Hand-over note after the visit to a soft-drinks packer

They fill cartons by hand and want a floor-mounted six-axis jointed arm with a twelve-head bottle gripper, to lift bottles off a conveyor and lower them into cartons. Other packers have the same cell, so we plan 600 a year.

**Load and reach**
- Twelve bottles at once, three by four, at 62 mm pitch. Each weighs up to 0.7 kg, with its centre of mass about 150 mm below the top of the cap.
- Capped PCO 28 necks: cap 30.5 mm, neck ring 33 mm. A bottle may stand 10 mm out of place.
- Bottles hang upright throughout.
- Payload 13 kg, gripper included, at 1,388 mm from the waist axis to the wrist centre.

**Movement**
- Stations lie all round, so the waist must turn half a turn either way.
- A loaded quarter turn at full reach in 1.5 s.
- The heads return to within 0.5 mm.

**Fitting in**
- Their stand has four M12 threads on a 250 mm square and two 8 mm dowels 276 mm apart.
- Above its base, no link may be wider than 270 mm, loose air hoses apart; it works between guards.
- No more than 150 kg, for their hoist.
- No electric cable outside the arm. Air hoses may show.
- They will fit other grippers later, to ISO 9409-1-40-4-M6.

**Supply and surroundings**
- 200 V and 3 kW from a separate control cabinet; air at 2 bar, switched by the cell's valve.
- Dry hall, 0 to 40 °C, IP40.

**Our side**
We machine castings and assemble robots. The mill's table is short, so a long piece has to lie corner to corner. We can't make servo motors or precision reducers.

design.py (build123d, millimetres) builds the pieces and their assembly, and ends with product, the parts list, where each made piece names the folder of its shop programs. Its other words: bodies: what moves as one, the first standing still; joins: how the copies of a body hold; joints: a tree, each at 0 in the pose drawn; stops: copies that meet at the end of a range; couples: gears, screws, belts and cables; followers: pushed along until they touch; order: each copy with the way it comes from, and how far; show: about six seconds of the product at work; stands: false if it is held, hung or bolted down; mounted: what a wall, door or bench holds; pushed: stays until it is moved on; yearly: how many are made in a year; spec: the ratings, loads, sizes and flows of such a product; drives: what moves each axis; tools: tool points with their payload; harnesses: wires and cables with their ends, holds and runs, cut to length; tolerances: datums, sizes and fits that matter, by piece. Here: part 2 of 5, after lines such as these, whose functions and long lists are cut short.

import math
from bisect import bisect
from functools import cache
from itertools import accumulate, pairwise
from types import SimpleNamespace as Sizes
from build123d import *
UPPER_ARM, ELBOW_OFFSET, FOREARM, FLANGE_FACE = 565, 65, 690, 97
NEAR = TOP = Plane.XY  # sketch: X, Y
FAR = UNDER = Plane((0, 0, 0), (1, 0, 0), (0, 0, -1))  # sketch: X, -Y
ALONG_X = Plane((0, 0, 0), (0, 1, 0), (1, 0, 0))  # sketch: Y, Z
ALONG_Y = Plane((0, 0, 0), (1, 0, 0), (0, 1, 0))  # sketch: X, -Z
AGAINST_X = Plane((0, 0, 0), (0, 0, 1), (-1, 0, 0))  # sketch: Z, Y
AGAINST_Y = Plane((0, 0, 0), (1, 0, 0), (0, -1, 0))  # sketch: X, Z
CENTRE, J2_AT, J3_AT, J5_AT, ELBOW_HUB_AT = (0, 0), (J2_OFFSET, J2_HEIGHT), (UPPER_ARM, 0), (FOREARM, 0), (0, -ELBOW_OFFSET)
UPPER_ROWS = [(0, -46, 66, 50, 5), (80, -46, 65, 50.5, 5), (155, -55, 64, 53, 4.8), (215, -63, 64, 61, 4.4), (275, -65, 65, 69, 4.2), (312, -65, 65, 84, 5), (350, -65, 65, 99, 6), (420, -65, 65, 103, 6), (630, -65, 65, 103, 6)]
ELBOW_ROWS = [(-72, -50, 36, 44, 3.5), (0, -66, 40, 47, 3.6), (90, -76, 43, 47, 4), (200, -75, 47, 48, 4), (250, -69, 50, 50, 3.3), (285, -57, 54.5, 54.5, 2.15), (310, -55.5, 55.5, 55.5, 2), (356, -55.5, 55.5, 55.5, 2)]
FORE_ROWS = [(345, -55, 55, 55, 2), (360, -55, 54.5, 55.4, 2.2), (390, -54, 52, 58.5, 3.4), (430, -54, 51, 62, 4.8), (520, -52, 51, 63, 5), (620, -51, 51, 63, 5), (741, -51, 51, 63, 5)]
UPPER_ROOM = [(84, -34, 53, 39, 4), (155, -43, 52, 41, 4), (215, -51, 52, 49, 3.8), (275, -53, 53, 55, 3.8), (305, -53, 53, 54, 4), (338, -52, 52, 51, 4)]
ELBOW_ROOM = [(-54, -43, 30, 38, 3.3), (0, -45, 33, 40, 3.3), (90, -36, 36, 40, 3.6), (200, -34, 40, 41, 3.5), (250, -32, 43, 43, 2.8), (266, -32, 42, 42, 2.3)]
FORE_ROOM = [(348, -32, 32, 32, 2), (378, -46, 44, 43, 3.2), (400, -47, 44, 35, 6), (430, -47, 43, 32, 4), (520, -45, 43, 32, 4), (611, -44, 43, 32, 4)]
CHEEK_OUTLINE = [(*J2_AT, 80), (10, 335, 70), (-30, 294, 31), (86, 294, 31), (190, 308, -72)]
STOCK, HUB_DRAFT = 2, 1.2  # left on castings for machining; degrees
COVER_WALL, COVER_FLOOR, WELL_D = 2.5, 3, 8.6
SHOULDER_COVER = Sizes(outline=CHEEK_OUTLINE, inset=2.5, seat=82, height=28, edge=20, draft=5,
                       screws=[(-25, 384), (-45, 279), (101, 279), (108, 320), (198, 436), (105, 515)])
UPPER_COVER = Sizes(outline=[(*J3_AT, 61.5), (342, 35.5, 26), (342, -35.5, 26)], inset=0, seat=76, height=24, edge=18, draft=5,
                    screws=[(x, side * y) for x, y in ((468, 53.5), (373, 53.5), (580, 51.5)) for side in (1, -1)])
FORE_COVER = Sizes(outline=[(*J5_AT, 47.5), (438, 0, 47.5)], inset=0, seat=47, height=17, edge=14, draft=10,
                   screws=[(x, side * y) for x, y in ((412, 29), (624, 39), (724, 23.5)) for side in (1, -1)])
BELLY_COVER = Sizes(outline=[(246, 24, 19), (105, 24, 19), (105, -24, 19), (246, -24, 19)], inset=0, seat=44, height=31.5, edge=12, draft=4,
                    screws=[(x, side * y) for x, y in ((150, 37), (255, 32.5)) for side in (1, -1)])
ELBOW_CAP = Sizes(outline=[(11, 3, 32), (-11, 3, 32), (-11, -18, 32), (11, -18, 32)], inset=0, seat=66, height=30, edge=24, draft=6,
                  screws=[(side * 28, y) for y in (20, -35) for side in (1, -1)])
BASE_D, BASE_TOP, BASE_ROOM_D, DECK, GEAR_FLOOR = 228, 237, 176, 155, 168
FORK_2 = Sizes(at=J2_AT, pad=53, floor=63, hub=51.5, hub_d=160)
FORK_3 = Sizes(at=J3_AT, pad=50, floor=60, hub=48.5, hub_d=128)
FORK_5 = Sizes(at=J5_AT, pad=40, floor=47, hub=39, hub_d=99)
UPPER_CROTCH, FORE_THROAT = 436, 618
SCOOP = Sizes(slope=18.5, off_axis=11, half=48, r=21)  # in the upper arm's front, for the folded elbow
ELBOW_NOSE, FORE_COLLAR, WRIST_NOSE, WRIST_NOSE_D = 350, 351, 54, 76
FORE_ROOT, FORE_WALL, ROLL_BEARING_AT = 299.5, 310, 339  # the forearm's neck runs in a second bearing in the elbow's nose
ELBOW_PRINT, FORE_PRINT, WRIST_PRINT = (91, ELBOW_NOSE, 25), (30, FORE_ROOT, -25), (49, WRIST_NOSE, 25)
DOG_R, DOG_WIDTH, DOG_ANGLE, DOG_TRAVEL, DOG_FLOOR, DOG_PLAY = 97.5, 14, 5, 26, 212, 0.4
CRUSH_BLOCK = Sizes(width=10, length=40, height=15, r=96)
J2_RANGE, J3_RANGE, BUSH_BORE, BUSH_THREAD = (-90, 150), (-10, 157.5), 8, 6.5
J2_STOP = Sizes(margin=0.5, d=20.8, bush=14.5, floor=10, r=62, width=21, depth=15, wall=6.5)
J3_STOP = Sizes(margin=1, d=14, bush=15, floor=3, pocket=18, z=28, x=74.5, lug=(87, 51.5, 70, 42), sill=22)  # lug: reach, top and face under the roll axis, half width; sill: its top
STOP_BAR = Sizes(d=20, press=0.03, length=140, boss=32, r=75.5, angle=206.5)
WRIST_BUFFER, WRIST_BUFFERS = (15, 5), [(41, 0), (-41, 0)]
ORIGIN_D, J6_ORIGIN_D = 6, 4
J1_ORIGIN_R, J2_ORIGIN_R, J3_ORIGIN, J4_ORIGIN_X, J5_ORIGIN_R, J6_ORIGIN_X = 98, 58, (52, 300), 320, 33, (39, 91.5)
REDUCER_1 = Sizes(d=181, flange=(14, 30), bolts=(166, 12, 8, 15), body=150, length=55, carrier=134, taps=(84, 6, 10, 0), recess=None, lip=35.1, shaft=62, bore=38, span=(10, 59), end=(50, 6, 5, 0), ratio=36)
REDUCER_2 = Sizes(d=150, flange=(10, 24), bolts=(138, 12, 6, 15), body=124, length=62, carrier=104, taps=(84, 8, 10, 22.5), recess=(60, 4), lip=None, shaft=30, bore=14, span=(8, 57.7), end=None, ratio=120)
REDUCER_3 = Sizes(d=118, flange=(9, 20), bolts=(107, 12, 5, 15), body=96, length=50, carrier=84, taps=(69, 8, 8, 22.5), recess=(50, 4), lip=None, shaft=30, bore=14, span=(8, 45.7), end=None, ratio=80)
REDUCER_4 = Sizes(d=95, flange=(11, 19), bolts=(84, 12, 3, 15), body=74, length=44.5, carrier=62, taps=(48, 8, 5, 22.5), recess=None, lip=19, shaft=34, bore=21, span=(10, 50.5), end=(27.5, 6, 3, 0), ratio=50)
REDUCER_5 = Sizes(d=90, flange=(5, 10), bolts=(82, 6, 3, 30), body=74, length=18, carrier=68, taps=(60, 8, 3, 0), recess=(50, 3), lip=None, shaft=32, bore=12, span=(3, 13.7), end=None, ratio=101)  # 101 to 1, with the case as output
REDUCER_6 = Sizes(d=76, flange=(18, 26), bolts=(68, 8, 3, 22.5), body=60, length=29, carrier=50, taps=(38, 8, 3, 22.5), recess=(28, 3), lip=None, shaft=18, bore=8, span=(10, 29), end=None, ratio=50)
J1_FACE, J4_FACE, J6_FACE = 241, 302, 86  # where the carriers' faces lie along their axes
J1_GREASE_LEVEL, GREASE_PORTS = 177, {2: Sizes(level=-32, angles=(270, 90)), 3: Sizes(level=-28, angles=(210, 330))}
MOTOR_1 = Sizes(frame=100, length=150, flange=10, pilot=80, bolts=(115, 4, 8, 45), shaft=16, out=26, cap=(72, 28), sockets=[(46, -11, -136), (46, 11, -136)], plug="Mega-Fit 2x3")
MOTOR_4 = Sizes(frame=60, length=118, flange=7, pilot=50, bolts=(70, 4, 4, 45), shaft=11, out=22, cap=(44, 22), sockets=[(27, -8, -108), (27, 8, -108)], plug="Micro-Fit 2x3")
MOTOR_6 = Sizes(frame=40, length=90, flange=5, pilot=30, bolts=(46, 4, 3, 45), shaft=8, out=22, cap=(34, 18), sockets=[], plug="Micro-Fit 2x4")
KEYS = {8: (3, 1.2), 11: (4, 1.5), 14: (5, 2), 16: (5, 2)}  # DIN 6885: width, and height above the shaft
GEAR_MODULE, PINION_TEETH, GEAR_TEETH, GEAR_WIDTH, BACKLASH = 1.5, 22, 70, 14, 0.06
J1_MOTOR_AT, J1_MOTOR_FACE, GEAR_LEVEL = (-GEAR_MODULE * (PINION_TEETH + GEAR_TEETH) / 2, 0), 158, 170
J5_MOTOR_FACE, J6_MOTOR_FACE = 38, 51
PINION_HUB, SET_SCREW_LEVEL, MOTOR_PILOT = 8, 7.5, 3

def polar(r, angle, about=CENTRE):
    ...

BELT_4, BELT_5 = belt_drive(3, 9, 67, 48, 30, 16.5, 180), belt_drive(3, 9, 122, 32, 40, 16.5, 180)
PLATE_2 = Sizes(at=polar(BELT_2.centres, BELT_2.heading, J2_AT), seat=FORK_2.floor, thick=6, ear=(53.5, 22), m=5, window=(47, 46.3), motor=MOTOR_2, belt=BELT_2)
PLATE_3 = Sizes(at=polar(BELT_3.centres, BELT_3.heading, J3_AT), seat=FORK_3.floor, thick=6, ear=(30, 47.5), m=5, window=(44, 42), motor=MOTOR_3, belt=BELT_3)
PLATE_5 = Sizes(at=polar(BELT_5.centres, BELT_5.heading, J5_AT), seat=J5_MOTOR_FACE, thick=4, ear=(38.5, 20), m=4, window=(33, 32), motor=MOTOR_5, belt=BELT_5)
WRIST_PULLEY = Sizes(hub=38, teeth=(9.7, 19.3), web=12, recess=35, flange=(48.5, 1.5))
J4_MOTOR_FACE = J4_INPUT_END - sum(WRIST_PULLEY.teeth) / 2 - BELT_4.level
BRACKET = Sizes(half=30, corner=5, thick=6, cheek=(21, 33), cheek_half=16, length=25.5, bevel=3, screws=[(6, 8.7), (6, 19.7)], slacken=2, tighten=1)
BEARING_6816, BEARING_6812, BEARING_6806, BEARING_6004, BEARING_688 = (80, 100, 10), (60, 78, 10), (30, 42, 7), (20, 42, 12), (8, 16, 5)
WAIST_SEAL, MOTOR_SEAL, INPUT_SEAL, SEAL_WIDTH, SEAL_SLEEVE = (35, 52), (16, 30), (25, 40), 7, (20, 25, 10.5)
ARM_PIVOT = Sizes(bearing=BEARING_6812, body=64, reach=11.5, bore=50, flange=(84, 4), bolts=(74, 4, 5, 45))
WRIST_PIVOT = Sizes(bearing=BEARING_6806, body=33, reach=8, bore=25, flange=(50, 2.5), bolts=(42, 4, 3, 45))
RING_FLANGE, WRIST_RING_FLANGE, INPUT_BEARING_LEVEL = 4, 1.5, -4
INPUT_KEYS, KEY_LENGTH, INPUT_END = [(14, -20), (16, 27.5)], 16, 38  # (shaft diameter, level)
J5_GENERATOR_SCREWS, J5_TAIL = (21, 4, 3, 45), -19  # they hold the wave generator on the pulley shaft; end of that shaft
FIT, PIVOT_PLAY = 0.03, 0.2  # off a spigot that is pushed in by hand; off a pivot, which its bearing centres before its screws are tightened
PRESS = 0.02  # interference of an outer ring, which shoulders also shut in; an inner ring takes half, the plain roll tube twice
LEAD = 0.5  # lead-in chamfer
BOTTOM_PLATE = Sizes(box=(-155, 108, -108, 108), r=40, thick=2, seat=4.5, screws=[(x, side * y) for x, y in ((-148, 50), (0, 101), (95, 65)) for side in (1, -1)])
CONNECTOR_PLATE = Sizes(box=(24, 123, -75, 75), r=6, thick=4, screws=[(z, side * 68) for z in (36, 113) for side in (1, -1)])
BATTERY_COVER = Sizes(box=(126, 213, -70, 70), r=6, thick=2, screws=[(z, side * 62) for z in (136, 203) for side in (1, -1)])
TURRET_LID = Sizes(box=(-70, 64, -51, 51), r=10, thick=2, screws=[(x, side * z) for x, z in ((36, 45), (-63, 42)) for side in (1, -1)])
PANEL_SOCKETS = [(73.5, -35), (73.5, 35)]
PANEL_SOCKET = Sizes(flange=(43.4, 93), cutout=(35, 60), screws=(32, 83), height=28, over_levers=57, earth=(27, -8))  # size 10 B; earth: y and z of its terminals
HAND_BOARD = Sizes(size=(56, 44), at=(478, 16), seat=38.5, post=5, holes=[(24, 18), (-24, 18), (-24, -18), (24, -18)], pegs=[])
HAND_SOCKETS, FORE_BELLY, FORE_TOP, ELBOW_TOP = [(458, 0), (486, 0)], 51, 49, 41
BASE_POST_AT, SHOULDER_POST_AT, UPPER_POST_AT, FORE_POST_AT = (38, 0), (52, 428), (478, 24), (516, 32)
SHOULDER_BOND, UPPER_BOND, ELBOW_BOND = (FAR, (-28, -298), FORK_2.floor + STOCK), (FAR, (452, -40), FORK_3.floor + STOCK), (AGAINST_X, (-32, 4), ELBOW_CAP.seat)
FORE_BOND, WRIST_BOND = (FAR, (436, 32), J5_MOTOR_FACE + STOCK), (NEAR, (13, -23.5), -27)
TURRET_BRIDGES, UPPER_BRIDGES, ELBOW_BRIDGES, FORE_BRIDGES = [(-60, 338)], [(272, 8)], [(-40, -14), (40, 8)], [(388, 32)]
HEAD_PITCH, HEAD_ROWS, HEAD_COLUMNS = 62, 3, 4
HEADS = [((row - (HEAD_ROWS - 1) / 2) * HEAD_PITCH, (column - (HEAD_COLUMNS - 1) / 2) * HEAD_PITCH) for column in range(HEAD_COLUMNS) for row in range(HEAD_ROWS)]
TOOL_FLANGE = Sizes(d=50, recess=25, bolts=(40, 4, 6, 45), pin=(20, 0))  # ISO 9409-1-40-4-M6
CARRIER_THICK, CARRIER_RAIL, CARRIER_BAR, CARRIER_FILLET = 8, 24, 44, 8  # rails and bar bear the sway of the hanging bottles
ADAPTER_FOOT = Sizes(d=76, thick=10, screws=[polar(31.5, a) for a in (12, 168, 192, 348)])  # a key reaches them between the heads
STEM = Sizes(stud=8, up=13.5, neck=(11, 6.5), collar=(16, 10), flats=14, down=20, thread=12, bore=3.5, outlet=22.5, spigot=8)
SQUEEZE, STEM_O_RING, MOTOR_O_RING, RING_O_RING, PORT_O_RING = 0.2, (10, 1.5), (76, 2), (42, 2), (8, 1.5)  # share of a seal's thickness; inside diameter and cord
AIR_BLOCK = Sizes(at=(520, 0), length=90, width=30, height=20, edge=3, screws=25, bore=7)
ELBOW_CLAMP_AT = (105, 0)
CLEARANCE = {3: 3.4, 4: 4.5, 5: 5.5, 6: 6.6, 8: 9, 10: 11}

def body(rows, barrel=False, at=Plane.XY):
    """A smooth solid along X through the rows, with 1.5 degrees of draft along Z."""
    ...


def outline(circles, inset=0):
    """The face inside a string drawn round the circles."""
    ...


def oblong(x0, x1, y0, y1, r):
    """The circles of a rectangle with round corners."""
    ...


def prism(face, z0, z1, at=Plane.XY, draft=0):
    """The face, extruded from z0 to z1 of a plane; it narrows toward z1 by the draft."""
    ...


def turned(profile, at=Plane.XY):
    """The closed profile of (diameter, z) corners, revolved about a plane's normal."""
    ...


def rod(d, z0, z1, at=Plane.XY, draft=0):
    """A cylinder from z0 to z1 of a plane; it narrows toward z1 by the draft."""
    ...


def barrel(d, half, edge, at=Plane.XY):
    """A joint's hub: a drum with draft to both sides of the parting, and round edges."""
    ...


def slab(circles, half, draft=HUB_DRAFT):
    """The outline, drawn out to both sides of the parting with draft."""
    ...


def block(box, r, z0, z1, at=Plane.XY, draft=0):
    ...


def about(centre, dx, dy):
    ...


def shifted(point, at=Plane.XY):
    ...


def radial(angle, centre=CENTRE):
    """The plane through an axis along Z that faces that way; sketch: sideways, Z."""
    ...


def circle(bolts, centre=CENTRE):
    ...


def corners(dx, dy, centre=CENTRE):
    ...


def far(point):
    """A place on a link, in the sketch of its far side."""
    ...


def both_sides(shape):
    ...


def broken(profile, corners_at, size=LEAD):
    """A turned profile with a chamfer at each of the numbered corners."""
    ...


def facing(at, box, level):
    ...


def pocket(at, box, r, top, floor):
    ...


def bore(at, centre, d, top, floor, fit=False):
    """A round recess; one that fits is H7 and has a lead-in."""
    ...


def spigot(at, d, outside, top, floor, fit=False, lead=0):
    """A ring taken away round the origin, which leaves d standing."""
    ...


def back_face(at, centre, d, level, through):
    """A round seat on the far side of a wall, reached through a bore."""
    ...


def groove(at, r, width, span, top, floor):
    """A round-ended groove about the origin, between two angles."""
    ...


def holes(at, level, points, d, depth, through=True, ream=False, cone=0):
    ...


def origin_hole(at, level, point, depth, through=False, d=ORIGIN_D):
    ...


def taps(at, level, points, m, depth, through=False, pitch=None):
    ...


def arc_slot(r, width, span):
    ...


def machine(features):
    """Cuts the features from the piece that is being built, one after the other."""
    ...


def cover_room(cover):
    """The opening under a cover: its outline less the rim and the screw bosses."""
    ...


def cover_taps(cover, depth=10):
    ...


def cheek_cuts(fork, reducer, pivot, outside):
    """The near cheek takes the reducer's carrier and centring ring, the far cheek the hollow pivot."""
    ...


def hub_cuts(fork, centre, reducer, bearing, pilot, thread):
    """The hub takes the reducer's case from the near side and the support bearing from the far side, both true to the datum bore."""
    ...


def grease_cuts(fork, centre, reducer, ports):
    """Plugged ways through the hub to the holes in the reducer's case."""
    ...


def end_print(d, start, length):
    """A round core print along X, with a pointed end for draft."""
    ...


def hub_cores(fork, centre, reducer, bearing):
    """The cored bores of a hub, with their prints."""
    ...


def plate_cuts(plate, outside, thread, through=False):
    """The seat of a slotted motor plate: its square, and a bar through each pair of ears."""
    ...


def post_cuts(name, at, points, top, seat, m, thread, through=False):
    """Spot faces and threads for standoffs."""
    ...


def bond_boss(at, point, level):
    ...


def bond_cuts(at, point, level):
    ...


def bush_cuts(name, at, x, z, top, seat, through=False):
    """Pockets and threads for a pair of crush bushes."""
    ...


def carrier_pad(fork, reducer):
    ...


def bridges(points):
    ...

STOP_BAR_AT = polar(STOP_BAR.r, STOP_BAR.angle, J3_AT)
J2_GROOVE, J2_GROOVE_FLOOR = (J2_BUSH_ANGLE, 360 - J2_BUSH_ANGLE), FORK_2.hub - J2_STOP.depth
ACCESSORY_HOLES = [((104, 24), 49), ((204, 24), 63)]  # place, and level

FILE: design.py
UPPER_CUTS = {
    "near cover seat": facing(NEAR, (270, 635, -68, 68), UPPER_COVER.seat),
    "far cover seat": facing(FAR, (270, 635, -68, 68), UPPER_COVER.seat),
    **hub_cuts(FORK_2, CENTRE, REDUCER_2, BEARING_6812, 21, 13),
    **cheek_cuts(FORK_3, REDUCER_3, ARM_PIVOT, FORK_3.floor + 3),
    **plate_cuts(PLATE_3, FORK_3.floor + 3, 11.5),
    **cover_taps(UPPER_COVER),
    **post_cuts("tie post", FAR, [far(UPPER_POST_AT)], FORK_3.floor + 3, FORK_3.floor, 4, 8, through=True),
    "J2 origin": origin_hole(FAR, FORK_2.hub, (J2_ORIGIN_R, 0), 8),
    "J3 origin": origin_hole(FAR, FORK_3.floor + STOCK, far(polar(J3_ORIGIN[0], J3_ORIGIN[1] - 90, J3_AT)), FORK_3.floor - FORK_3.pad, through=True),
    **bond_cuts(*UPPER_BOND),
    "stop bar": holes(FAR, STOP_BAR.length / 2, [far(STOP_BAR_AT)], STOP_BAR.d - STOP_BAR.press, STOP_BAR.length, ream=True),
    **grease_cuts(FORK_2, CENTRE, REDUCER_2, GREASE_PORTS[2]),
    **{f"accessory hole {k}": taps(AGAINST_Y, level, [point], 8, 16, through=True) for k, (point, level) in enumerate(ACCESSORY_HOLES, 1)},
    "stop groove": groove(FAR, J2_STOP.r, J2_STOP.width, J2_GROOVE, FORK_2.hub, J2_GROOVE_FLOOR),
    "bush screws": taps(FAR, J2_GROOVE_FLOOR, [polar(J2_STOP.r, angle) for angle in J2_GROOVE], 4, J2_STOP.wall, through=True),
}


@cache
def upper_skin():
    with BuildPart() as skin:
        add(body(UPPER_ROWS, barrel=True))
        Box(3 * UPPER_ARM, 200, 2 * (UPPER_COVER.seat + STOCK), mode=Mode.INTERSECT)
        add(barrel(FORK_2.hub_d, FORK_2.hub, 1.5))
    return skin.part


@cache
def upper_gap():
    """The fork's gap, with the scoop that the elbow folds into."""
    gap = FORK_3.pad + STOCK
    with BuildPart() as core:
        add(block((UPPER_CROTCH, 720, -gap, gap), 40, -100, 100, AGAINST_Y))
        add(block((-80, SCOOP.off_axis, -SCOOP.half, SCOOP.half), SCOOP.r, -270, -90, radial(SCOOP.slope, J3_AT)))
        add(slab(oblong(325, 650, -82, 82, 15), gap + 1), mode=Mode.INTERSECT)
        add(carrier_pad(FORK_3, REDUCER_3), mode=Mode.SUBTRACT)
    return core.part


@cache
def upper_core():
    """The hollow of hub and trunk, the motor's tunnel and the pockets under the covers"""
    with BuildPart() as core:
        add(body(UPPER_ROOM))
        add(bridges(UPPER_BRIDGES), mode=Mode.SUBTRACT)
        add([rod(140, -37, 9), block((0, 102, -28, 40), 12, -35, 9)])
        add(prism(arc_slot(J2_STOP.r, J2_STOP.width + 2 * J2_STOP.wall, J2_GROOVE), J2_GROOVE_FLOOR - J2_STOP.wall, FORK_2.hub, FAR), mode=Mode.SUBTRACT)
        add(hub_cores(FORK_2, CENTRE, REDUCER_2, BEARING_6812))
        add(block(about(PLATE_3.at, *PLATE_3.window), 35, -66, 44))
        add(block(about(PLATE_3.at, *PLATE_3.window), 6, 44, 66))
        add(block((323, 360, -46, 10), 12, 22, 66, FAR))
        add(both_sides(prism(cover_room(UPPER_COVER), FORK_3.floor + STOCK, UPPER_COVER.seat + STOCK)))
        add([rod(STOP_BAR.boss, -STOP_BAR.length / 2, STOP_BAR.length / 2, shifted(STOP_BAR_AT)), bond_boss(*UPPER_BOND)], mode=Mode.SUBTRACT)
    return core.part


def make_upper_arm():
    with BuildPart() as arm:
        add(upper_skin())
        add([upper_gap(), upper_core()], mode=Mode.SUBTRACT)
        machine(UPPER_CUTS)
    return arm.part


# ================================================================ Elbow block: its origin lies on J4, above J3
BELLY = (80, 267)
BRACKET_TRAVEL = BRACKET.slacken + BRACKET.tighten
BRACKET_SLOTS = [far((J4_MOTOR_FACE + z, x - BELT_4.centres + (BRACKET.slacken - BRACKET.tighten) / 2)) for x, z in BRACKET.screws]
SLOT_FACE = BRACKET.cheek[1] + 9.5
J4_SEAT = J4_FACE - REDUCER_4.flange[1]
OPEN_SEAT, FOLD_SEAT = (round(-polar(STOP_BAR.r, STOP_BAR.angle + end + side * J3_STOP.margin, ELBOW_HUB_AT)[1] - STOP_BAR.d / 2 - J3_STOP.bush, 1) for end, side in zip(J3_RANGE, (-1, 1)))
ELBOW_CUTS = {
    **hub_cuts(FORK_3, ELBOW_HUB_AT, REDUCER_3, BEARING_6812, 17, 11),
    "nose": facing(ALONG_X, about(CENTRE, 58, 58), ELBOW_NOSE),
    "roll bearing seat": bore(ALONG_X, CENTRE, BEARING_6816[1], ELBOW_NOSE, ROLL_BEARING_AT - 1, fit=True),
    "roll pocket": bore(ALONG_X, CENTRE, REDUCER_4.d + 1, ELBOW_NOSE, J4_SEAT),
    "roll pilot": bore(ALONG_X, CENTRE, REDUCER_4.body, J4_SEAT, J4_FACE - REDUCER_4.length - 1, fit=True),
    "roll screws": taps(ALONG_X, J4_SEAT, circle(REDUCER_4.bolts), 3, 9),
    "cap seat": facing(AGAINST_X, (-48, 48, -51.3, 40), ELBOW_CAP.seat),
    "cap screws": taps(AGAINST_X, ELBOW_CAP.seat, ELBOW_CAP.screws, 4, 8.2),
    "belly seat": facing(AGAINST_Y, (*BELLY, -56, 56), BELLY_COVER.seat),
    "belly screws": taps(AGAINST_Y, BELLY_COVER.seat, BELLY_COVER.screws, 4, 8.2),
    "bracket guide": pocket(AGAINST_Y, (J4_MOTOR_FACE - 16, J4_MOTOR_FACE + BRACKET.length, -BRACKET.cheek[1], BRACKET.cheek[1]), 3, BELLY_COVER.seat, 22),
    "slot recess": pocket(FAR, (BRACKET_SLOTS[0][0] - 5, *about(BRACKET_SLOTS[1], 5, 5 + BRACKET_TRAVEL / 2)[1:]), 5, SLOT_FACE + 8, SLOT_FACE),
    **{f"bracket slot {k}": pocket(FAR, about(p, CLEARANCE[5] / 2, (CLEARANCE[5] + BRACKET_TRAVEL) / 2), 2.7, SLOT_FACE, BRACKET.cheek[1] - 1) for k, p in enumerate(BRACKET_SLOTS, 1)},
    "stop face": pocket(AGAINST_Y, (FORK_3.hub_d / 2 + 0.5, BELLY[0] + 10, -62, 62), 10, 78, BELLY_COVER.seat),
    **bush_cuts("fold stop", AGAINST_Y, J3_STOP.x, J3_STOP.z, BELLY_COVER.seat, FOLD_SEAT),
    **bush_cuts("open stop", AGAINST_Y, -J3_STOP.x, J3_STOP.z, J3_STOP.lug[2], OPEN_SEAT, through=True),
    "bond screw": bond_cuts(*ELBOW_BOND)["bond screw"],
    "J3 origin": origin_hole(FAR, FORK_3.hub, far(polar(*J3_ORIGIN, ELBOW_HUB_AT)), 8),
    "J4 origin": origin_hole(FAR, 56, (J4_ORIGIN_X, 0), 11, through=True),
    **grease_cuts(FORK_3, ELBOW_HUB_AT, REDUCER_3, GREASE_PORTS[3]),
    "clamp seat": pocket(ALONG_Y, about(ELBOW_CLAMP_AT, 9, 22), 7, ELBOW_TOP + 3, ELBOW_TOP),
    "clamp screw": taps(ALONG_Y, ELBOW_TOP, [ELBOW_CLAMP_AT], 4, 7, through=True),
}


@cache
def elbow_skin():
    reach, top, face, half = J3_STOP.lug
    with BuildPart() as skin:
        add(body(ELBOW_ROWS))
        add(slab(oblong(-ELBOW_CAP.seat - 3, ELBOW_NOSE + 3, -100, 100, 5), 70), mode=Mode.INTERSECT)
        add(barrel(FORK_3.hub_d, FORK_3.hub, 1.2, shifted(ELBOW_HUB_AT)))
        add(slab(oblong(-reach, 7 - FORK_3.hub_d / 2, -face, -top, 2.5), half))  # carries the bushes that meet the stop bar as the elbow opens
    return skin.part


def elbow_belly():
    """The notch that the belly cover and the stop bar sit in."""
    return slab(oblong(FORK_3.hub_d / 2 + 3, BELLY[1] + 1.5, -95, -BELLY_COVER.seat - STOCK + 0.6, 1.5), 52)


@cache
def elbow_core():
    """The hollow of hub and tube, open at the belly and at both ends"""
    hub, belly = shifted(ELBOW_HUB_AT), BELLY_COVER.seat + STOCK
    with BuildPart() as core:
        add(body(ELBOW_ROOM))
        add(prism(cover_room(ELBOW_CAP), 50, ELBOW_CAP.seat + 4, AGAINST_X))
        add([rod(FORK_3.hub_d + 3, 14, 60, hub), rod(92, -60, -35, hub), *bridges(ELBOW_BRIDGES)], mode=Mode.SUBTRACT)
        add([block((58, 95, -60, -J3_STOP.sill), 6, -60, 60), bond_boss(*ELBOW_BOND)], mode=Mode.SUBTRACT)
        add(rod(110, -35, 14, hub))
        add(hub_cores(FORK_3, ELBOW_HUB_AT, REDUCER_3, BEARING_6812))
        add(turned([(0, 248), (68, 248), (68, J4_SEAT + STOCK), (91, J4_SEAT + STOCK), (91, ELBOW_NOSE + 1), (0, ELBOW_NOSE + 1)], ALONG_X))
        add(end_print(*ELBOW_PRINT))
        add(block((90, 212, -32.5, 32.5), 6, 15, belly, AGAINST_Y))
        add(block((195, 244, -31, 31), 4, 15, belly, AGAINST_Y))
        add(elbow_belly())
    return core.part


def make_elbow_block():
    with BuildPart() as elbow:
        add(elbow_skin())
        add(elbow_core(), mode=Mode.SUBTRACT)
        machine(ELBOW_CUTS)
    return elbow.part


# ================================================================ Forearm: it shares the elbow block's origin
FORE_SEAT, NECK_D = (386, 800, -52, 52), BEARING_6816[0] + 5
HAND_POSTS = [(HAND_BOARD.at[0] + x, HAND_BOARD.at[1] + y) for x, y in HAND_BOARD.holes]
FORE_CUTS = {
    "near cover seat": pocket(NEAR, FORE_SEAT, 51.9, FORE_COVER.seat + 8, FORE_COVER.seat),
    "far cover seat": pocket(FAR, FORE_SEAT, 51.9, FORE_COVER.seat + 8, FORE_COVER.seat),
    **cheek_cuts(FORK_5, REDUCER_5, WRIST_PIVOT, FORE_COVER.seat),
    **plate_cuts(PLATE_5, J5_MOTOR_FACE + 3, 8),
    **cover_taps(FORE_COVER, 6.2),
    **post_cuts("board posts", FAR, HAND_POSTS, 41, HAND_BOARD.seat, 3, 11.5, through=True),
    **post_cuts("tie post", FAR, [far(FORE_POST_AT)], 41, HAND_BOARD.seat, 4, 10, through=True),
    **bond_cuts(*FORE_BOND),
    "J5 origin": origin_hole(FAR, FORK_5.floor, (FOREARM, J5_ORIGIN_R), FORK_5.floor - FORK_5.pad - STOCK, through=True),
    "root": facing(AGAINST_X, about(CENTRE, 46, 46), -FORE_ROOT),
    "neck": spigot(AGAINST_X, BEARING_6816[0] - 0.2, NECK_D + 5, -FORE_ROOT, -ROLL_BEARING_AT, lead=LEAD),
    "roll bearing seat": spigot(AGAINST_X, BEARING_6816[0] + PRESS, NECK_D + 5, -ROLL_BEARING_AT, -ROLL_BEARING_AT - BEARING_6816[2], fit=True),
    "collar": spigot(AGAINST_X, NECK_D - 1, 116, 5 - FORE_COLLAR, -FORE_COLLAR),
    "J4 origin": origin_hole(FAR, NECK_D / 2, (J4_ORIGIN_X, 0), 12, through=True),
    "roll pilot": bore(AGAINST_X, CENTRE, REDUCER_4.carrier, -FORE_ROOT, -J4_FACE, fit=True),
    "cable hole": bore(AGAINST_X, CENTRE, 36, -J4_FACE, -FORE_WALL - 3),
    "roll bolt seat": back_face(AGAINST_X, CENTRE, 60, -FORE_WALL, 36),
    "roll bolts": holes(AGAINST_X, -J4_FACE, circle(REDUCER_4.taps), CLEARANCE[5], FORE_WALL - J4_FACE),
    **{f"socket seat {k}": bore(AGAINST_Y, p, 24, FORE_BELLY + 3, FORE_BELLY) for k, p in enumerate(HAND_SOCKETS, 1)},
    "hand sockets": taps(AGAINST_Y, FORE_BELLY, HAND_SOCKETS, 16, 8, through=True, pitch=1.5),
    "air block seat": pocket(ALONG_Y, about(AIR_BLOCK.at, AIR_BLOCK.length / 2 + 2, AIR_BLOCK.width / 2 + 1), 5, FORE_TOP + 3, FORE_TOP),
    "air block screws": taps(ALONG_Y, FORE_TOP, [(AIR_BLOCK.at[0] + side * AIR_BLOCK.screws, 0) for side in (1, -1)], 4, 8, through=True),
    "buffers": taps(ALONG_X, FORE_THROAT, WRIST_BUFFERS, 4, 8.5),
}


@cache
def fore_skin():
    with BuildPart() as skin:
        add(body(FORE_ROWS, barrel=True))
        add(slab(oblong(FORE_COLLAR - 3, 800, -100, 100, 5), 70), mode=Mode.INTERSECT)
        add(rod(NECK_D, FORE_ROOT - 5, FORE_COLLAR, ALONG_X) & slab(oblong(FORE_ROOT - 3, 800, -100, 100, 5), 70))
        add(both_sides(prism(outline([(780, 0, 60), (438, 0, 58)]), -70, -FORE_COVER.seat - STOCK, draft=20)), mode=Mode.SUBTRACT)
    return skin.part


@cache
def fore_gap():
    """The fork's gap."""
    gap = FORK_5.pad + STOCK
    with BuildPart() as core:
        add(block((FORE_THROAT, 800, -gap, gap), 14, -80, 80, AGAINST_Y))
        add(slab(oblong(600, 760, -66, 66, 15), gap + 1), mode=Mode.INTERSECT)
        add(carrier_pad(FORK_5, REDUCER_5), mode=Mode.SUBTRACT)
    return core.part


@cache
def fore_core():
    """The gap, the hollow with its throat, the motor's tunnel and the pockets under the covers"""
    with BuildPart() as core:
        add(fore_gap())
        add(body(FORE_ROOM))
        add(bridges(FORE_BRIDGES), mode=Mode.SUBTRACT)
        add(rod(60, 600, FORE_THROAT + 5, ALONG_X))
        add([rod(FORE_PRINT[0], FORE_ROOT - 1, FORE_WALL + 8, ALONG_X), rod(62, FORE_WALL + STOCK, FORE_COLLAR, ALONG_X), end_print(*FORE_PRINT)])
        add(block(about(PLATE_5.at, *PLATE_5.window), 5, -45, 45))
        add(block((402, 442, -22, 22), 14, 10, 45, FAR))
        with BuildSketch(mode=Mode.PRIVATE) as recess:
            add(cover_room(FORE_COVER))
            add(outline(oblong(380, 611, -41.5, 41.5, 8)), mode=Mode.INTERSECT)
        add(both_sides(prism(recess.sketch, J5_MOTOR_FACE + STOCK, FORE_COVER.seat + STOCK)))
        add(bond_boss(*FORE_BOND), mode=Mode.SUBTRACT)
    return core.part


def make_forearm():
    with BuildPart() as forearm:
        add(fore_skin())
        add(fore_core(), mode=Mode.SUBTRACT)
        machine(FORE_CUTS)
    return forearm.part


# ================================================================ Wrist housing
WRIST_CUTS = {
    **hub_cuts(FORK_5, CENTRE, REDUCER_5, BEARING_6806, 8.5, 6),
    "nose": facing(ALONG_X, about(CENTRE, 40, 40), WRIST_NOSE),
    "adapter pilot": bore(ALONG_X, CENTRE, 54, WRIST_NOSE, 41, fit=True),
    "flange drive screws": taps(ALONG_X, WRIST_NOSE, circle(REDUCER_6.bolts), 3, 7),
    **bond_cuts(*WRIST_BOND),
    "J5 origin": origin_hole(FAR, FORK_5.hub, (0, J5_ORIGIN_R), 7),
    "J6 origin": origin_hole(AGAINST_Y, WRIST_NOSE_D / 2, (J6_ORIGIN_X[0], 0), 6, d=J6_ORIGIN_D),
}


@cache
def wrist_skin():
    with BuildPart() as skin:
        with BuildSketch() as shell:
            Polygon((-54, 0), (WRIST_NOSE + 4, 0), (WRIST_NOSE + 4, WRIST_NOSE_D / 2), (10, WRIST_NOSE_D / 2 - 1), (-52, 31), align=None)
            fillet(shell.vertices().sort_by(Axis.X)[1], 12)
        revolve(axis=Axis.X)
        add(slab(oblong(-70, WRIST_NOSE + 3, -60, 60, 5), 50), mode=Mode.INTERSECT)
        add(barrel(FORK_5.hub_d, FORK_5.hub, 0.8))
    return skin.part


@cache
def wrist_core():
    """The motor's room, and the cross bores for reducer and bearing"""
    with BuildPart() as core:
        add(turned([(0, -44), (40, -44), (49, -38), (49, WRIST_NOSE + 1), (0, WRIST_NOSE + 1)], ALONG_X))
        add(end_print(*WRIST_PRINT))
        add(hub_cores(FORK_5, CENTRE, REDUCER_5, BEARING_6806))
        add(barrel(80, 22, 6, Plane.XY.offset(-5)))
        add(bond_boss(*WRIST_BOND), mode=Mode.SUBTRACT)
    return core.part


def make_wrist_housing():
    with BuildPart() as wrist:
        add(wrist_skin())
        add(wrist_core(), mode=Mode.SUBTRACT)
        machine(WRIST_CUTS)
    return wrist.part


# ================================================================ Moulded covers: z = 0 on the seat
def crown(cover, wall=0.0):
    """The cover's outer body, or what lies a wall inside it."""
    with BuildPart() as dome:
        add(prism(outline(cover.outline, cover.inset + wall), 0, cover.height - wall, draft=cover.draft))
        fillet(dome.faces().sort_by(Axis.Z)[-1].edges(), cover.edge - wall)
    return dome.part


def wells(cover, d, floor):
    """Round wells over the screws; those of the narrow belly cover run out through its sides."""
    if cover is BELLY_COVER:
        return [prism(outline([(x, y, d / 2), (x, y + math.copysign(WELL_D, y), d / 2)]), floor, cover.height, draft=-1.5) for x, y in cover.screws]
    return [rod(d, floor, cover.height, shifted(p), draft=-1.5) for p in cover.screws]


def cover_hollow(cover):
    """The room under the cover, less the bosses of its screw wells."""
    with BuildPart() as room:
        add(crown(cover, COVER_WALL))
        add(wells(cover, WELL_D + 4, 0), mode=Mode.SUBTRACT)
        if cover is BELLY_COVER:
            fillet(room.edges(Select.NEW).filter_by_position(Axis.Z, 1, cover.height), COVER_WALL / 2)
    return room.part


def cover_outside(cover):
    """The outer body, less the screw wells and their holes."""
    with BuildPart() as outside:
        add(crown(cover))
        add(wells(cover, WELL_D, COVER_FLOOR), mode=Mode.SUBTRACT)
        add([rod(CLEARANCE[4] + 0.3, 0, COVER_FLOOR, shifted(p), draft=-1.5) for p in cover.screws], mode=Mode.SUBTRACT)
    return outside.part


def moulded_cover(cover, hose_post=False):
    """A hose post stands on the casting, so its well has no floor."""
    with BuildPart() as shell:
        add(cover_outside(cover))
        add(cover_hollow(cover), mode=Mode.SUBTRACT)
        if hose_post:
            add(rod(WELL_D, 0, cover.height, shifted(cover.screws[0]), draft=-1.5), mode=Mode.SUBTRACT)
    return shell.part


FAR_SHOULDER_COVER = Sizes(**{**vars(SHOULDER_COVER), "outline": [(x, -y, r) for x, y, r in CHEEK_OUTLINE[::-1]], "screws": [far(p) for p in SHOULDER_COVER.screws]})


def make_shoulder_belt_cover():
    return moulded_cover(SHOULDER_COVER, hose_post=True)


def make_shoulder_cable_cover():
    return moulded_cover(FAR_SHOULDER_COVER)


def make_upper_arm_belt_cover():
    return moulded_cover(UPPER_COVER, hose_post=True)


def make_upper_arm_cable_cover():
    return moulded_cover(UPPER_COVER)


def make_forearm_cover():
    return moulded_cover(FORE_COVER)


def make_belly_cover():
    return moulded_cover(BELLY_COVER)


def make_elbow_cap():
    return moulded_cover(ELBOW_CAP)


# ================================================================ Laser-cut plates
def plate_blank(plate):
    with BuildSketch() as blank:
        add(outline(oblong(*plate.box, plate.r)))
        with Locations(*plate.screws):
            Circle(CLEARANCE[4] / 2, mode=Mode.SUBTRACT)
    return blank.sketch


def make_bottom_plate():
    with BuildPart() as plate:
        extrude(plate_blank(BOTTOM_PLATE), BOTTOM_PLATE.thick)
    return plate.part


def make_battery_cover():
    with BuildPart() as plate:
        extrude(plate_blank(BATTERY_COVER), BATTERY_COVER.thick)
    return plate.part


def make_shoulder_lid():
    with BuildPart() as plate:
        extrude(plate_blank(TURRET_LID), TURRET_LID.thick)
    return plate.part


CONNECTOR_PLATE_CUTS = {"socket screws": taps(TOP, CONNECTOR_PLATE.thick, [p for at in PANEL_SOCKETS for p in corners(*(v / 2 for v in PANEL_SOCKET.screws[::-1]), at)], 4, CONNECTOR_PLATE.thick, through=True)}


def make_connector_plate():
    with BuildPart() as plate:
        with BuildSketch():
            add(plate_blank(CONNECTOR_PLATE))
            with Locations(*PANEL_SOCKETS):
                RectangleRounded(*PANEL_SOCKET.cutout, 2, rotation=90, mode=Mode.SUBTRACT)
        extrude(amount=CONNECTOR_PLATE.thick)
        machine(CONNECTOR_PLATE_CUTS)
    return plate.part


def motor_plate_cuts(plate):
    return {"motor screws": taps(TOP, plate.thick, circle(plate.motor.bolts), plate.motor.bolts[2], plate.thick, through=True)}


def motor_plate(plate):
    """The motor's square with four ears; their slots lie along the belt, to tighten it"""
    (dx, dy), frame, ear = plate.ear, plate.motor.frame, 2 * plate.m + 3
    bars, bar = ([(0, dy), (0, -dy)], (2 * dx + ear + 1, ear + 1)) if dx > dy else ([(dx, 0), (-dx, 0)], (ear + 2, 2 * dy + ear))
    with BuildPart() as part:
        with BuildSketch():
            RectangleRounded(frame, frame, 2.4)
            with Locations(*bars):
                RectangleRounded(*bar, 5.5)
            Circle(plate.motor.pilot / 2 + 0.2, mode=Mode.SUBTRACT)
            with Locations(*corners(dx, dy)):
                SlotCenterToCenter(2.5, CLEARANCE[plate.m], rotation=plate.belt.heading, mode=Mode.SUBTRACT)
        extrude(amount=plate.thick)
        machine(motor_plate_cuts(plate))
    return part.part


def make_j2_motor_plate():
    return motor_plate(PLATE_2)


def make_j3_motor_plate():
    return motor_plate(PLATE_3)


def make_j5_motor_plate():
    return motor_plate(PLATE_5)


CARRIER_CUTS = {"dowel": holes(TOP, CARRIER_THICK, [TOOL_FLANGE.pin], 6.1, CARRIER_THICK)}

def make_carrier_plate():
    """A rail for each row of heads, on a cross bar under the adapter."""
    with BuildPart() as plate:
        with BuildSketch() as frame:
            with GridLocations(HEAD_PITCH, 0, HEAD_ROWS, 1):
                SlotCenterToCenter((HEAD_COLUMNS - 1) * HEAD_PITCH, CARRIER_RAIL, rotation=90)
            Rectangle((HEAD_ROWS - 1) * HEAD_PITCH, CARRIER_BAR)
            Circle(ADAPTER_FOOT.d / 2)
            fillet(frame.vertices().filter_by_position(Axis.Y, -HEAD_PITCH, HEAD_PITCH), CARRIER_FILLET)
            with Locations(*HEADS):
                Circle(STEM.stud / 2 + 0.2, mode=Mode.SUBTRACT)
            with Locations(*ADAPTER_FOOT.screws):
                Circle(CLEARANCE[6] / 2, mode=Mode.SUBTRACT)
            Circle(TOOL_FLANGE.recess / 2 + 0.15, mode=Mode.SUBTRACT)
        extrude(amount=CARRIER_THICK)
        machine(CARRIER_CUTS)
    return plate.part


# ================================================================ Turned pieces
# Profiles are (diameter, z) corners: from the bore at the lower end, outward, up the outside and back.
def turned_piece(profile, cuts=None):
    with BuildPart() as piece:
        add(turned(profile))
        machine(cuts or {})
    return piece.part


SLEEVE_LEVEL = INPUT_BEARING_LEVEL + BEARING_6004[2]
SEAL_LEVEL, PULLEY_LEVEL, O_RING_ROOF = SLEEVE_LEVEL + 2, SLEEVE_LEVEL + SEAL_SLEEVE[2], INPUT_BEARING_LEVEL + (1 - SQUEEZE) * RING_O_RING[1]
J5_BEARING_LEVEL = -REDUCER_5.recess[1]


def ring_profile(fork, reducer):
    """A spigot through the cheek into the carrier, a flange under the bolts, a seat for the input bearing; at J2 and J3, seats for an O-ring and a lip seal"""
    wall, pilot, flange, end = fork.floor - fork.pad, reducer.recess[0] - FIT, reducer.carrier + 1, 0.3 - reducer.recess[1]
    outside = [(pilot, end), (pilot, wall), (flange, wall)]
    if reducer is REDUCER_5:
        seat, lip, top = BEARING_6806[1], J5_BEARING_LEVEL + BEARING_6806[2] + 0.1, wall + WRIST_RING_FLANGE
        return broken([(seat, end), *outside, (flange, top), (38.5, top), (38.5, lip), (seat, lip)], [0, 1])
    seat, lip, top, boss, gland = BEARING_6004[1] - PRESS, SLEEVE_LEVEL + 0.1, wall + RING_FLANGE, SEAL_LEVEL + SEAL_WIDTH, RING_O_RING[0] + 2.6 * RING_O_RING[1]
    return broken([(gland, end), *outside, (flange, top), (50, top), (50, boss), (INPUT_SEAL[1], boss), (INPUT_SEAL[1], SEAL_LEVEL), (36, SEAL_LEVEL), (36, lip), (seat, lip),
                   (seat, O_RING_ROOF), (gland, O_RING_ROOF)], [1, 4, 7, 12])


def ring_cuts(fork, reducer):
    thick = WRIST_RING_FLANGE if reducer is REDUCER_5 else RING_FLANGE
    return {"carrier bolts": holes(TOP, fork.floor - fork.pad + thick, circle(reducer.taps), CLEARANCE[reducer.taps[2]], thick)}


def make_j2_centring_ring():
    return turned_piece(ring_profile(FORK_2, REDUCER_2), ring_cuts(FORK_2, REDUCER_2))


def make_j3_centring_ring():
    return turned_piece(ring_profile(FORK_3, REDUCER_3), ring_cuts(FORK_3, REDUCER_3))


def make_j5_centring_ring():
    return turned_piece(ring_profile(FORK_5, REDUCER_5), ring_cuts(FORK_5, REDUCER_5))


def pivot_profile(pivot):
    """z = 0 under the flange; the cables run through its bore"""
    seat, end, (flange, thick) = pivot.bearing[0] - 0.02, -pivot.reach - pivot.bearing[2], pivot.flange
    step = 0.3 - pivot.reach  # the bearing floats on its seat
    profile = broken([(pivot.bore, end), (seat, end), (seat, step), (pivot.body - PIVOT_PLAY, step), (pivot.body - PIVOT_PLAY, 0), (flange, 0), (flange, thick), (pivot.bore, thick)], [1, 3, 6])
    return broken(profile, [0, len(profile) - 1], pivot.bore / 25)  # wide mouths spare the cables


def pivot_cuts(pivot):
    return {"screws": holes(TOP, pivot.flange[1], circle(pivot.bolts), CLEARANCE[pivot.bolts[2]], pivot.flange[1])}


def make_arm_pivot():
    return turned_piece(pivot_profile(ARM_PIVOT), pivot_cuts(ARM_PIVOT))


def make_wrist_pivot():
    return turned_piece(pivot_profile(WRIST_PIVOT), pivot_cuts(WRIST_PIVOT))


def keyway(d, length, level):
    wide, high = KEYS[d]
    return pocket(ALONG_X, about((0, level), wide / 2, length / 2), wide / 2 - 0.01, d / 2, d / 2 + high - wide)


# Input shaft of J2 and J3: z = 0 on the carrier's face
INPUT_SHAFT = broken([(0, -32), (14 - 0.02, -32), (14 - 0.02, -7), (25, -7), (25, INPUT_BEARING_LEVEL), (BEARING_6004[0] + PRESS / 2, INPUT_BEARING_LEVEL), (BEARING_6004[0] + PRESS / 2, PULLEY_LEVEL - 0.5),
                      (16 - 0.02, PULLEY_LEVEL - 0.5), (16 - 0.02, INPUT_END - 0.5), (0, INPUT_END - 0.5)], [1, 6, 8])
INPUT_SHAFT_CUTS = {**{f"keyway {d}": keyway(d, KEY_LENGTH, z) for d, z in INPUT_KEYS},
                    "end screw": taps(TOP, INPUT_END - 0.5, [CENTRE], 6, 12)}


def make_input_shaft():
    return turned_piece(INPUT_SHAFT, INPUT_SHAFT_CUTS)


# Cable tubes line the spinning bores of J1 and J4: z = 0 on the carrier's face
WAIST_TUBE_SCREWS = (48, 3, 4, 0)
WAIST_TUBE = broken([(30, J1_MOTOR_FACE + 1 - J1_FACE), (35, J1_MOTOR_FACE + 1 - J1_FACE), (35, 0), (57, 0), (57, 3), (30, 3)], [0, 1, 5], 0.8)
WAIST_TUBE_CUTS = {"screws": holes(TOP, 3, circle(WAIST_TUBE_SCREWS), CLEARANCE[4], 3)}
ROLL_TUBE = broken([(16, -72), (18.4, -72), (18.4, -7), (REDUCER_4.lip + 2 * PRESS, -6), (REDUCER_4.lip + 2 * PRESS, 0), (24, 0), (24, 2), (16, 2)], [0, 7])


def make_waist_cable_tube():
    return turned_piece(WAIST_TUBE, WAIST_TUBE_CUTS)


def make_roll_cable_tube():
    return turned_piece(ROLL_TUBE)


def gear_face(teeth):
    """Involute teeth of 20 degrees, the first on +X."""
    pitch = GEAR_MODULE * teeth / 2
    base, tip, root = pitch * math.cos(math.radians(20)), pitch + GEAR_MODULE, pitch - 1.25 * GEAR_MODULE
    roll = lambda r: math.degrees(math.tan(a := math.acos(min(base / r, 1))) - a)
    half = lambda r: 90 / teeth - math.degrees(BACKLASH / 2 / pitch) + roll(pitch) - roll(r)
    radii, edges = [root, pitch, tip], []
    for k in range(teeth):
        middle = 360 * k / teeth
        rise, fall = ([(*polar(r, middle + side * half(r)), 0) for r in radii] for side in (-1, 1))
        edges += [Edge.make_three_point_arc(*rise), Edge.make_line(rise[2], fall[2]), Edge.make_three_point_arc(*fall[::-1]),
                  Edge.make_line(fall[0], (*polar(root, middle + 360 / teeth - half(root)), 0))]
    return Face(Wire(edges))


def keyed_bore(d, z0, z1):
    """A bore with its DIN 6885 keyway toward +X."""
    with BuildSketch() as hole:
        Circle(d / 2)
        Rectangle(d / 2 + KEYS[d][1] + 0.3, KEYS[d][0], align=(Align.MIN, Align.CENTER))
    return prism(hole.sketch, z0, z1)


# Spur stage of J1: z = 0 on the underside of the teeth
GEAR_TIP, PINION_TIP, GEAR_SEAT = GEAR_MODULE * (GEAR_TEETH + 2), GEAR_MODULE * (PINION_TEETH + 2), J1_FACE - REDUCER_1.span[1] - GEAR_LEVEL
CENTRE_GEAR = broken([(REDUCER_1.bore, 0), (GEAR_TIP, 0), (GEAR_TIP, GEAR_WIDTH), (REDUCER_1.shaft + FIT, GEAR_WIDTH), (REDUCER_1.shaft + FIT, GEAR_SEAT), (REDUCER_1.bore, GEAR_SEAT)], [3])
CENTRE_GEAR_CUTS = {**{f"counterbore {k}": bore(UNDER, p, 9.5, 0, -5.5) for k, p in enumerate(circle(REDUCER_1.end), 1)},
                    "screws": holes(UNDER, -5.5, circle(REDUCER_1.end), CLEARANCE[5], GEAR_SEAT - 5.5)}
PINION = broken([(MOTOR_1.shaft, -PINION_HUB), (28, -PINION_HUB), (28, 0), (PINION_TIP, 0), (PINION_TIP, GEAR_WIDTH), (MOTOR_1.shaft, GEAR_WIDTH)], [0, 1])
PINION_CUTS = {"set screw": taps(ALONG_X, 14, [(0, -PINION_HUB / 2)], 4, 4, through=True)}


def make_centre_gear():
    with BuildPart() as gear:
        extrude(gear_face(GEAR_TEETH), GEAR_WIDTH)
        add(turned([(d + (d == GEAR_TIP), z) for d, z in CENTRE_GEAR]), mode=Mode.INTERSECT)
        machine(CENTRE_GEAR_CUTS)
    return gear.part


def make_pinion():
    with BuildPart() as pinion:
        extrude(gear_face(PINION_TEETH), GEAR_WIDTH, both=True)
        add(turned([(d + (d == PINION_TIP), z) for d, z in PINION]), mode=Mode.INTERSECT)
        add(keyed_bore(MOTOR_1.shaft, -PINION_HUB, GEAR_WIDTH), mode=Mode.SUBTRACT)
        machine(PINION_CUTS)
    return pinion.part


def pulley_d(belt, teeth):
    return teeth * belt.pitch / math.pi - 2 * belt.land


def pulley_grooves(belt, teeth, z0, z1):
    with BuildSketch() as grooves:
        with PolarLocations(pulley_d(belt, teeth) / 2 - belt.depth + belt.groove / 2, teeth):
            Circle(belt.groove / 2)
            Rectangle(2, belt.groove, align=(Align.MIN, Align.CENTER))
    return prism(grooves.sketch, z0, z1)


# HTD 3M pulley on the hollow input of J4, flanged on the reducer's side as the motor's is on its own: z = 0 on the input's end
WRIST_PULLEY_D = round(pulley_d(BELT_4, BELT_4.driven), 2)
TEETH_START, TEETH_END = WRIST_PULLEY.teeth
PULLEY_FLANGE_D, PULLEY_BACK = WRIST_PULLEY.flange[0], TEETH_START - WRIST_PULLEY.flange[1]
WRIST_PULLEY_BLANK = broken([(REDUCER_4.shaft + FIT, -2), (WRIST_PULLEY.hub, -2), (WRIST_PULLEY.hub, PULLEY_BACK), (PULLEY_FLANGE_D, PULLEY_BACK), (PULLEY_FLANGE_D, TEETH_START), (WRIST_PULLEY_D, TEETH_START), (WRIST_PULLEY_D, TEETH_END),
                             (WRIST_PULLEY.recess, TEETH_END), (WRIST_PULLEY.recess, WRIST_PULLEY.web), (REDUCER_4.bore, WRIST_PULLEY.web), (REDUCER_4.bore, 0), (REDUCER_4.shaft + FIT, 0)], [0, 4, 6])
WRIST_PULLEY_CUTS = {"screws": holes(TOP, WRIST_PULLEY.web, circle(REDUCER_4.end), CLEARANCE[3], WRIST_PULLEY.web)}


def make_wrist_pulley():
    with BuildPart() as pulley:
        add(turned(WRIST_PULLEY_BLANK))
        add(pulley_grooves(BELT_4, BELT_4.driven, *WRIST_PULLEY.teeth), mode=Mode.SUBTRACT)
        machine(WRIST_PULLEY_CUTS)
    return pulley.part


# Pulley shaft of J5: the wave generator is screwed to it between two bearings, and clamps the larger one's inner ring to the collar,
# so that this thin ring needs no press. z = 0 on the carrier's face
J5_PULLEY_D, J5_COLLAR = round(pulley_d(BELT_5, BELT_5.driven), 2), (J5_BEARING_LEVEL + BEARING_6806[2], TEETH_START - 4)
TEETH_RELIEF_D, J5_SHOULDER, TAIL_SHOULDER = J5_PULLEY_D - 3, J5_BEARING_LEVEL + 0.2, J5_TAIL + BEARING_688[2]
J5_SEATS = (BEARING_688[0] + PRESS / 4, REDUCER_5.bore - 0.02, BEARING_6806[0])
PULLEY_SHAFT = broken([(0, J5_TAIL), (J5_SEATS[0], J5_TAIL), (J5_SEATS[0], TAIL_SHOULDER), (10, TAIL_SHOULDER), (10, TAIL_SHOULDER + 0.5), (J5_SEATS[1], TAIL_SHOULDER + 0.5), (J5_SEATS[1], J5_SHOULDER),
                       (J5_SEATS[2], J5_SHOULDER), (J5_SEATS[2], J5_COLLAR[0]), *[(REDUCER_5.shaft, z) for z in J5_COLLAR], (TEETH_RELIEF_D, J5_COLLAR[1]), (TEETH_RELIEF_D, TEETH_START),
                       (J5_PULLEY_D, TEETH_START), (J5_PULLEY_D, TEETH_END), (0, TEETH_END)], [1, 5, 7, 14], 0.3)
PULLEY_SHAFT_CUTS = {"generator screws": taps(UNDER, -J5_SHOULDER, circle(J5_GENERATOR_SCREWS), 3, 6)}


def make_j5_pulley_shaft():
    with BuildPart() as shaft:
        add(turned(PULLEY_SHAFT))
        add(pulley_grooves(BELT_5, BELT_5.driven, TEETH_START, TEETH_END), mode=Mode.SUBTRACT)
        machine(PULLEY_SHAFT_CUTS)
    return shaft.part


# J6 motor adapter and tool flange: z is measured from J5.
J6_SEAT, J6_BACK = J6_FACE - REDUCER_6.flange[1], J6_FACE - REDUCER_6.length - 0.3
J6_ADAPTER = broken([(MOTOR_6.pilot, J6_MOTOR_FACE), (54 - FIT, J6_MOTOR_FACE), (54 - FIT, WRIST_NOSE), (WRIST_NOSE_D, WRIST_NOSE), (WRIST_NOSE_D, J6_SEAT),
                     (REDUCER_6.body, J6_SEAT), (REDUCER_6.body, J6_BACK), (MOTOR_6.pilot, J6_BACK)], [0, 1, 5])
J6_ADAPTER_CUTS = {"case screws": holes(TOP, J6_SEAT, circle(REDUCER_6.bolts), CLEARANCE[3], J6_SEAT - WRIST_NOSE),
                   "motor screws": taps(TOP, J6_BACK, circle(MOTOR_6.bolts), 3, J6_BACK - J6_MOTOR_FACE, through=True)}
FLANGE_PROFILE = broken([(0, J6_FACE - 2.5), (REDUCER_6.recess[0] - FIT, J6_FACE - 2.5), (REDUCER_6.recess[0] - FIT, J6_FACE), (TOOL_FLANGE.d, J6_FACE), (TOOL_FLANGE.d, FLANGE_FACE),
                         (TOOL_FLANGE.recess, FLANGE_FACE), (TOOL_FLANGE.recess, FLANGE_FACE - 6), (0, FLANGE_FACE - 6)], [1, 4, 5])
FLANGE_PROFILE = [(max(d, 14), z) for d, z in FLANGE_PROFILE]
FLANGE_CUTS = {**{f"counterbore {k}": bore(TOP, p, 6.2, FLANGE_FACE, FLANGE_FACE - 4) for k, p in enumerate(circle(REDUCER_6.taps), 1)},
               "screws": holes(TOP, FLANGE_FACE - 4, circle(REDUCER_6.taps), CLEARANCE[3], FLANGE_FACE - 4 - J6_FACE),
               "tool screws": taps(TOP, FLANGE_FACE, circle(TOOL_FLANGE.bolts), 6, FLANGE_FACE - J6_FACE, through=True),
               "tool dowel": holes(TOP, FLANGE_FACE, [TOOL_FLANGE.pin], 6, 6.5, through=False, ream=True),
               "origin": origin_hole(AGAINST_X, TOOL_FLANGE.d / 2, (J6_ORIGIN_X[1], 0), 4, d=J6_ORIGIN_D)}


def make_j6_motor_adapter():
    return turned_piece(J6_ADAPTER, J6_ADAPTER_CUTS)


def make_tool_flange():
    return turned_piece(FLANGE_PROFILE, FLANGE_CUTS)


def bush_profile(stop):
    """A crush bush stands on z = 0"""
    return broken([(CLEARANCE[4], 0), (stop.d, 0), (stop.d, stop.bush), (BUSH_BORE, stop.bush), (BUSH_BORE, stop.floor), (CLEARANCE[4], stop.floor)], [1, 2], 0.3)


def make_j2_crush_bush():
    return turned_piece(bush_profile(J2_STOP))


def make_j3_crush_bush():
    return turned_piece(bush_profile(J3_STOP))


# ================================================================ Milled pieces
# J4 motor bracket: z = 0 on the motor's face, X toward the roll axis.
BRACKET_OUTLINE = (-BRACKET.half, BRACKET.half, -BRACKET.cheek[1], BRACKET.half)
BRACKET_CUTS = {"motor pilot": bore(UNDER, CENTRE, MOTOR_4.pilot, 0, -3.3, fit=True),
                "pulley hole": bore(UNDER, CENTRE, 36, -3.3, -BRACKET.thick),
                "motor screws": taps(UNDER, 0, circle(MOTOR_4.bolts), 4, BRACKET.thick, through=True),
                "clamp screws": taps(AGAINST_Y, BRACKET.cheek[1], BRACKET.screws, 5, BRACKET.cheek[1] - BRACKET.cheek[0], through=True)}


def make_j4_motor_bracket():
    inside, outside = BRACKET.cheek
    with BuildPart() as bracket:
        add(block(BRACKET_OUTLINE, BRACKET.corner, 0, BRACKET.thick))
        with BuildSketch():
            with Locations((0, -(inside + outside) / 2)):
                Rectangle(2 * BRACKET.cheek_half, outside - inside)
        extrude(amount=BRACKET.length)
        chamfer(bracket.edges().group_by(Axis.Z)[-1].sort_by(Axis.Y)[0], BRACKET.bevel)
        machine(BRACKET_CUTS)
    return bracket.part


DOG_HEIGHT = BASE_TOP - DOG_FLOOR + 0.5


def make_stop_dog():
    """The shoulder's pin pushes it along its track, so that the waist turns more than once round."""
    with BuildPart() as dog:
        extrude(arc_slot(DOG_R, DOG_WIDTH - DOG_PLAY, (-DOG_ANGLE, DOG_ANGLE)), DOG_HEIGHT, dir=(0, 0, 1))
    return dog.part


def make_crush_block():
    with BuildPart() as crush:
        Box(CRUSH_BLOCK.width, CRUSH_BLOCK.length, CRUSH_BLOCK.height)
    return crush.part
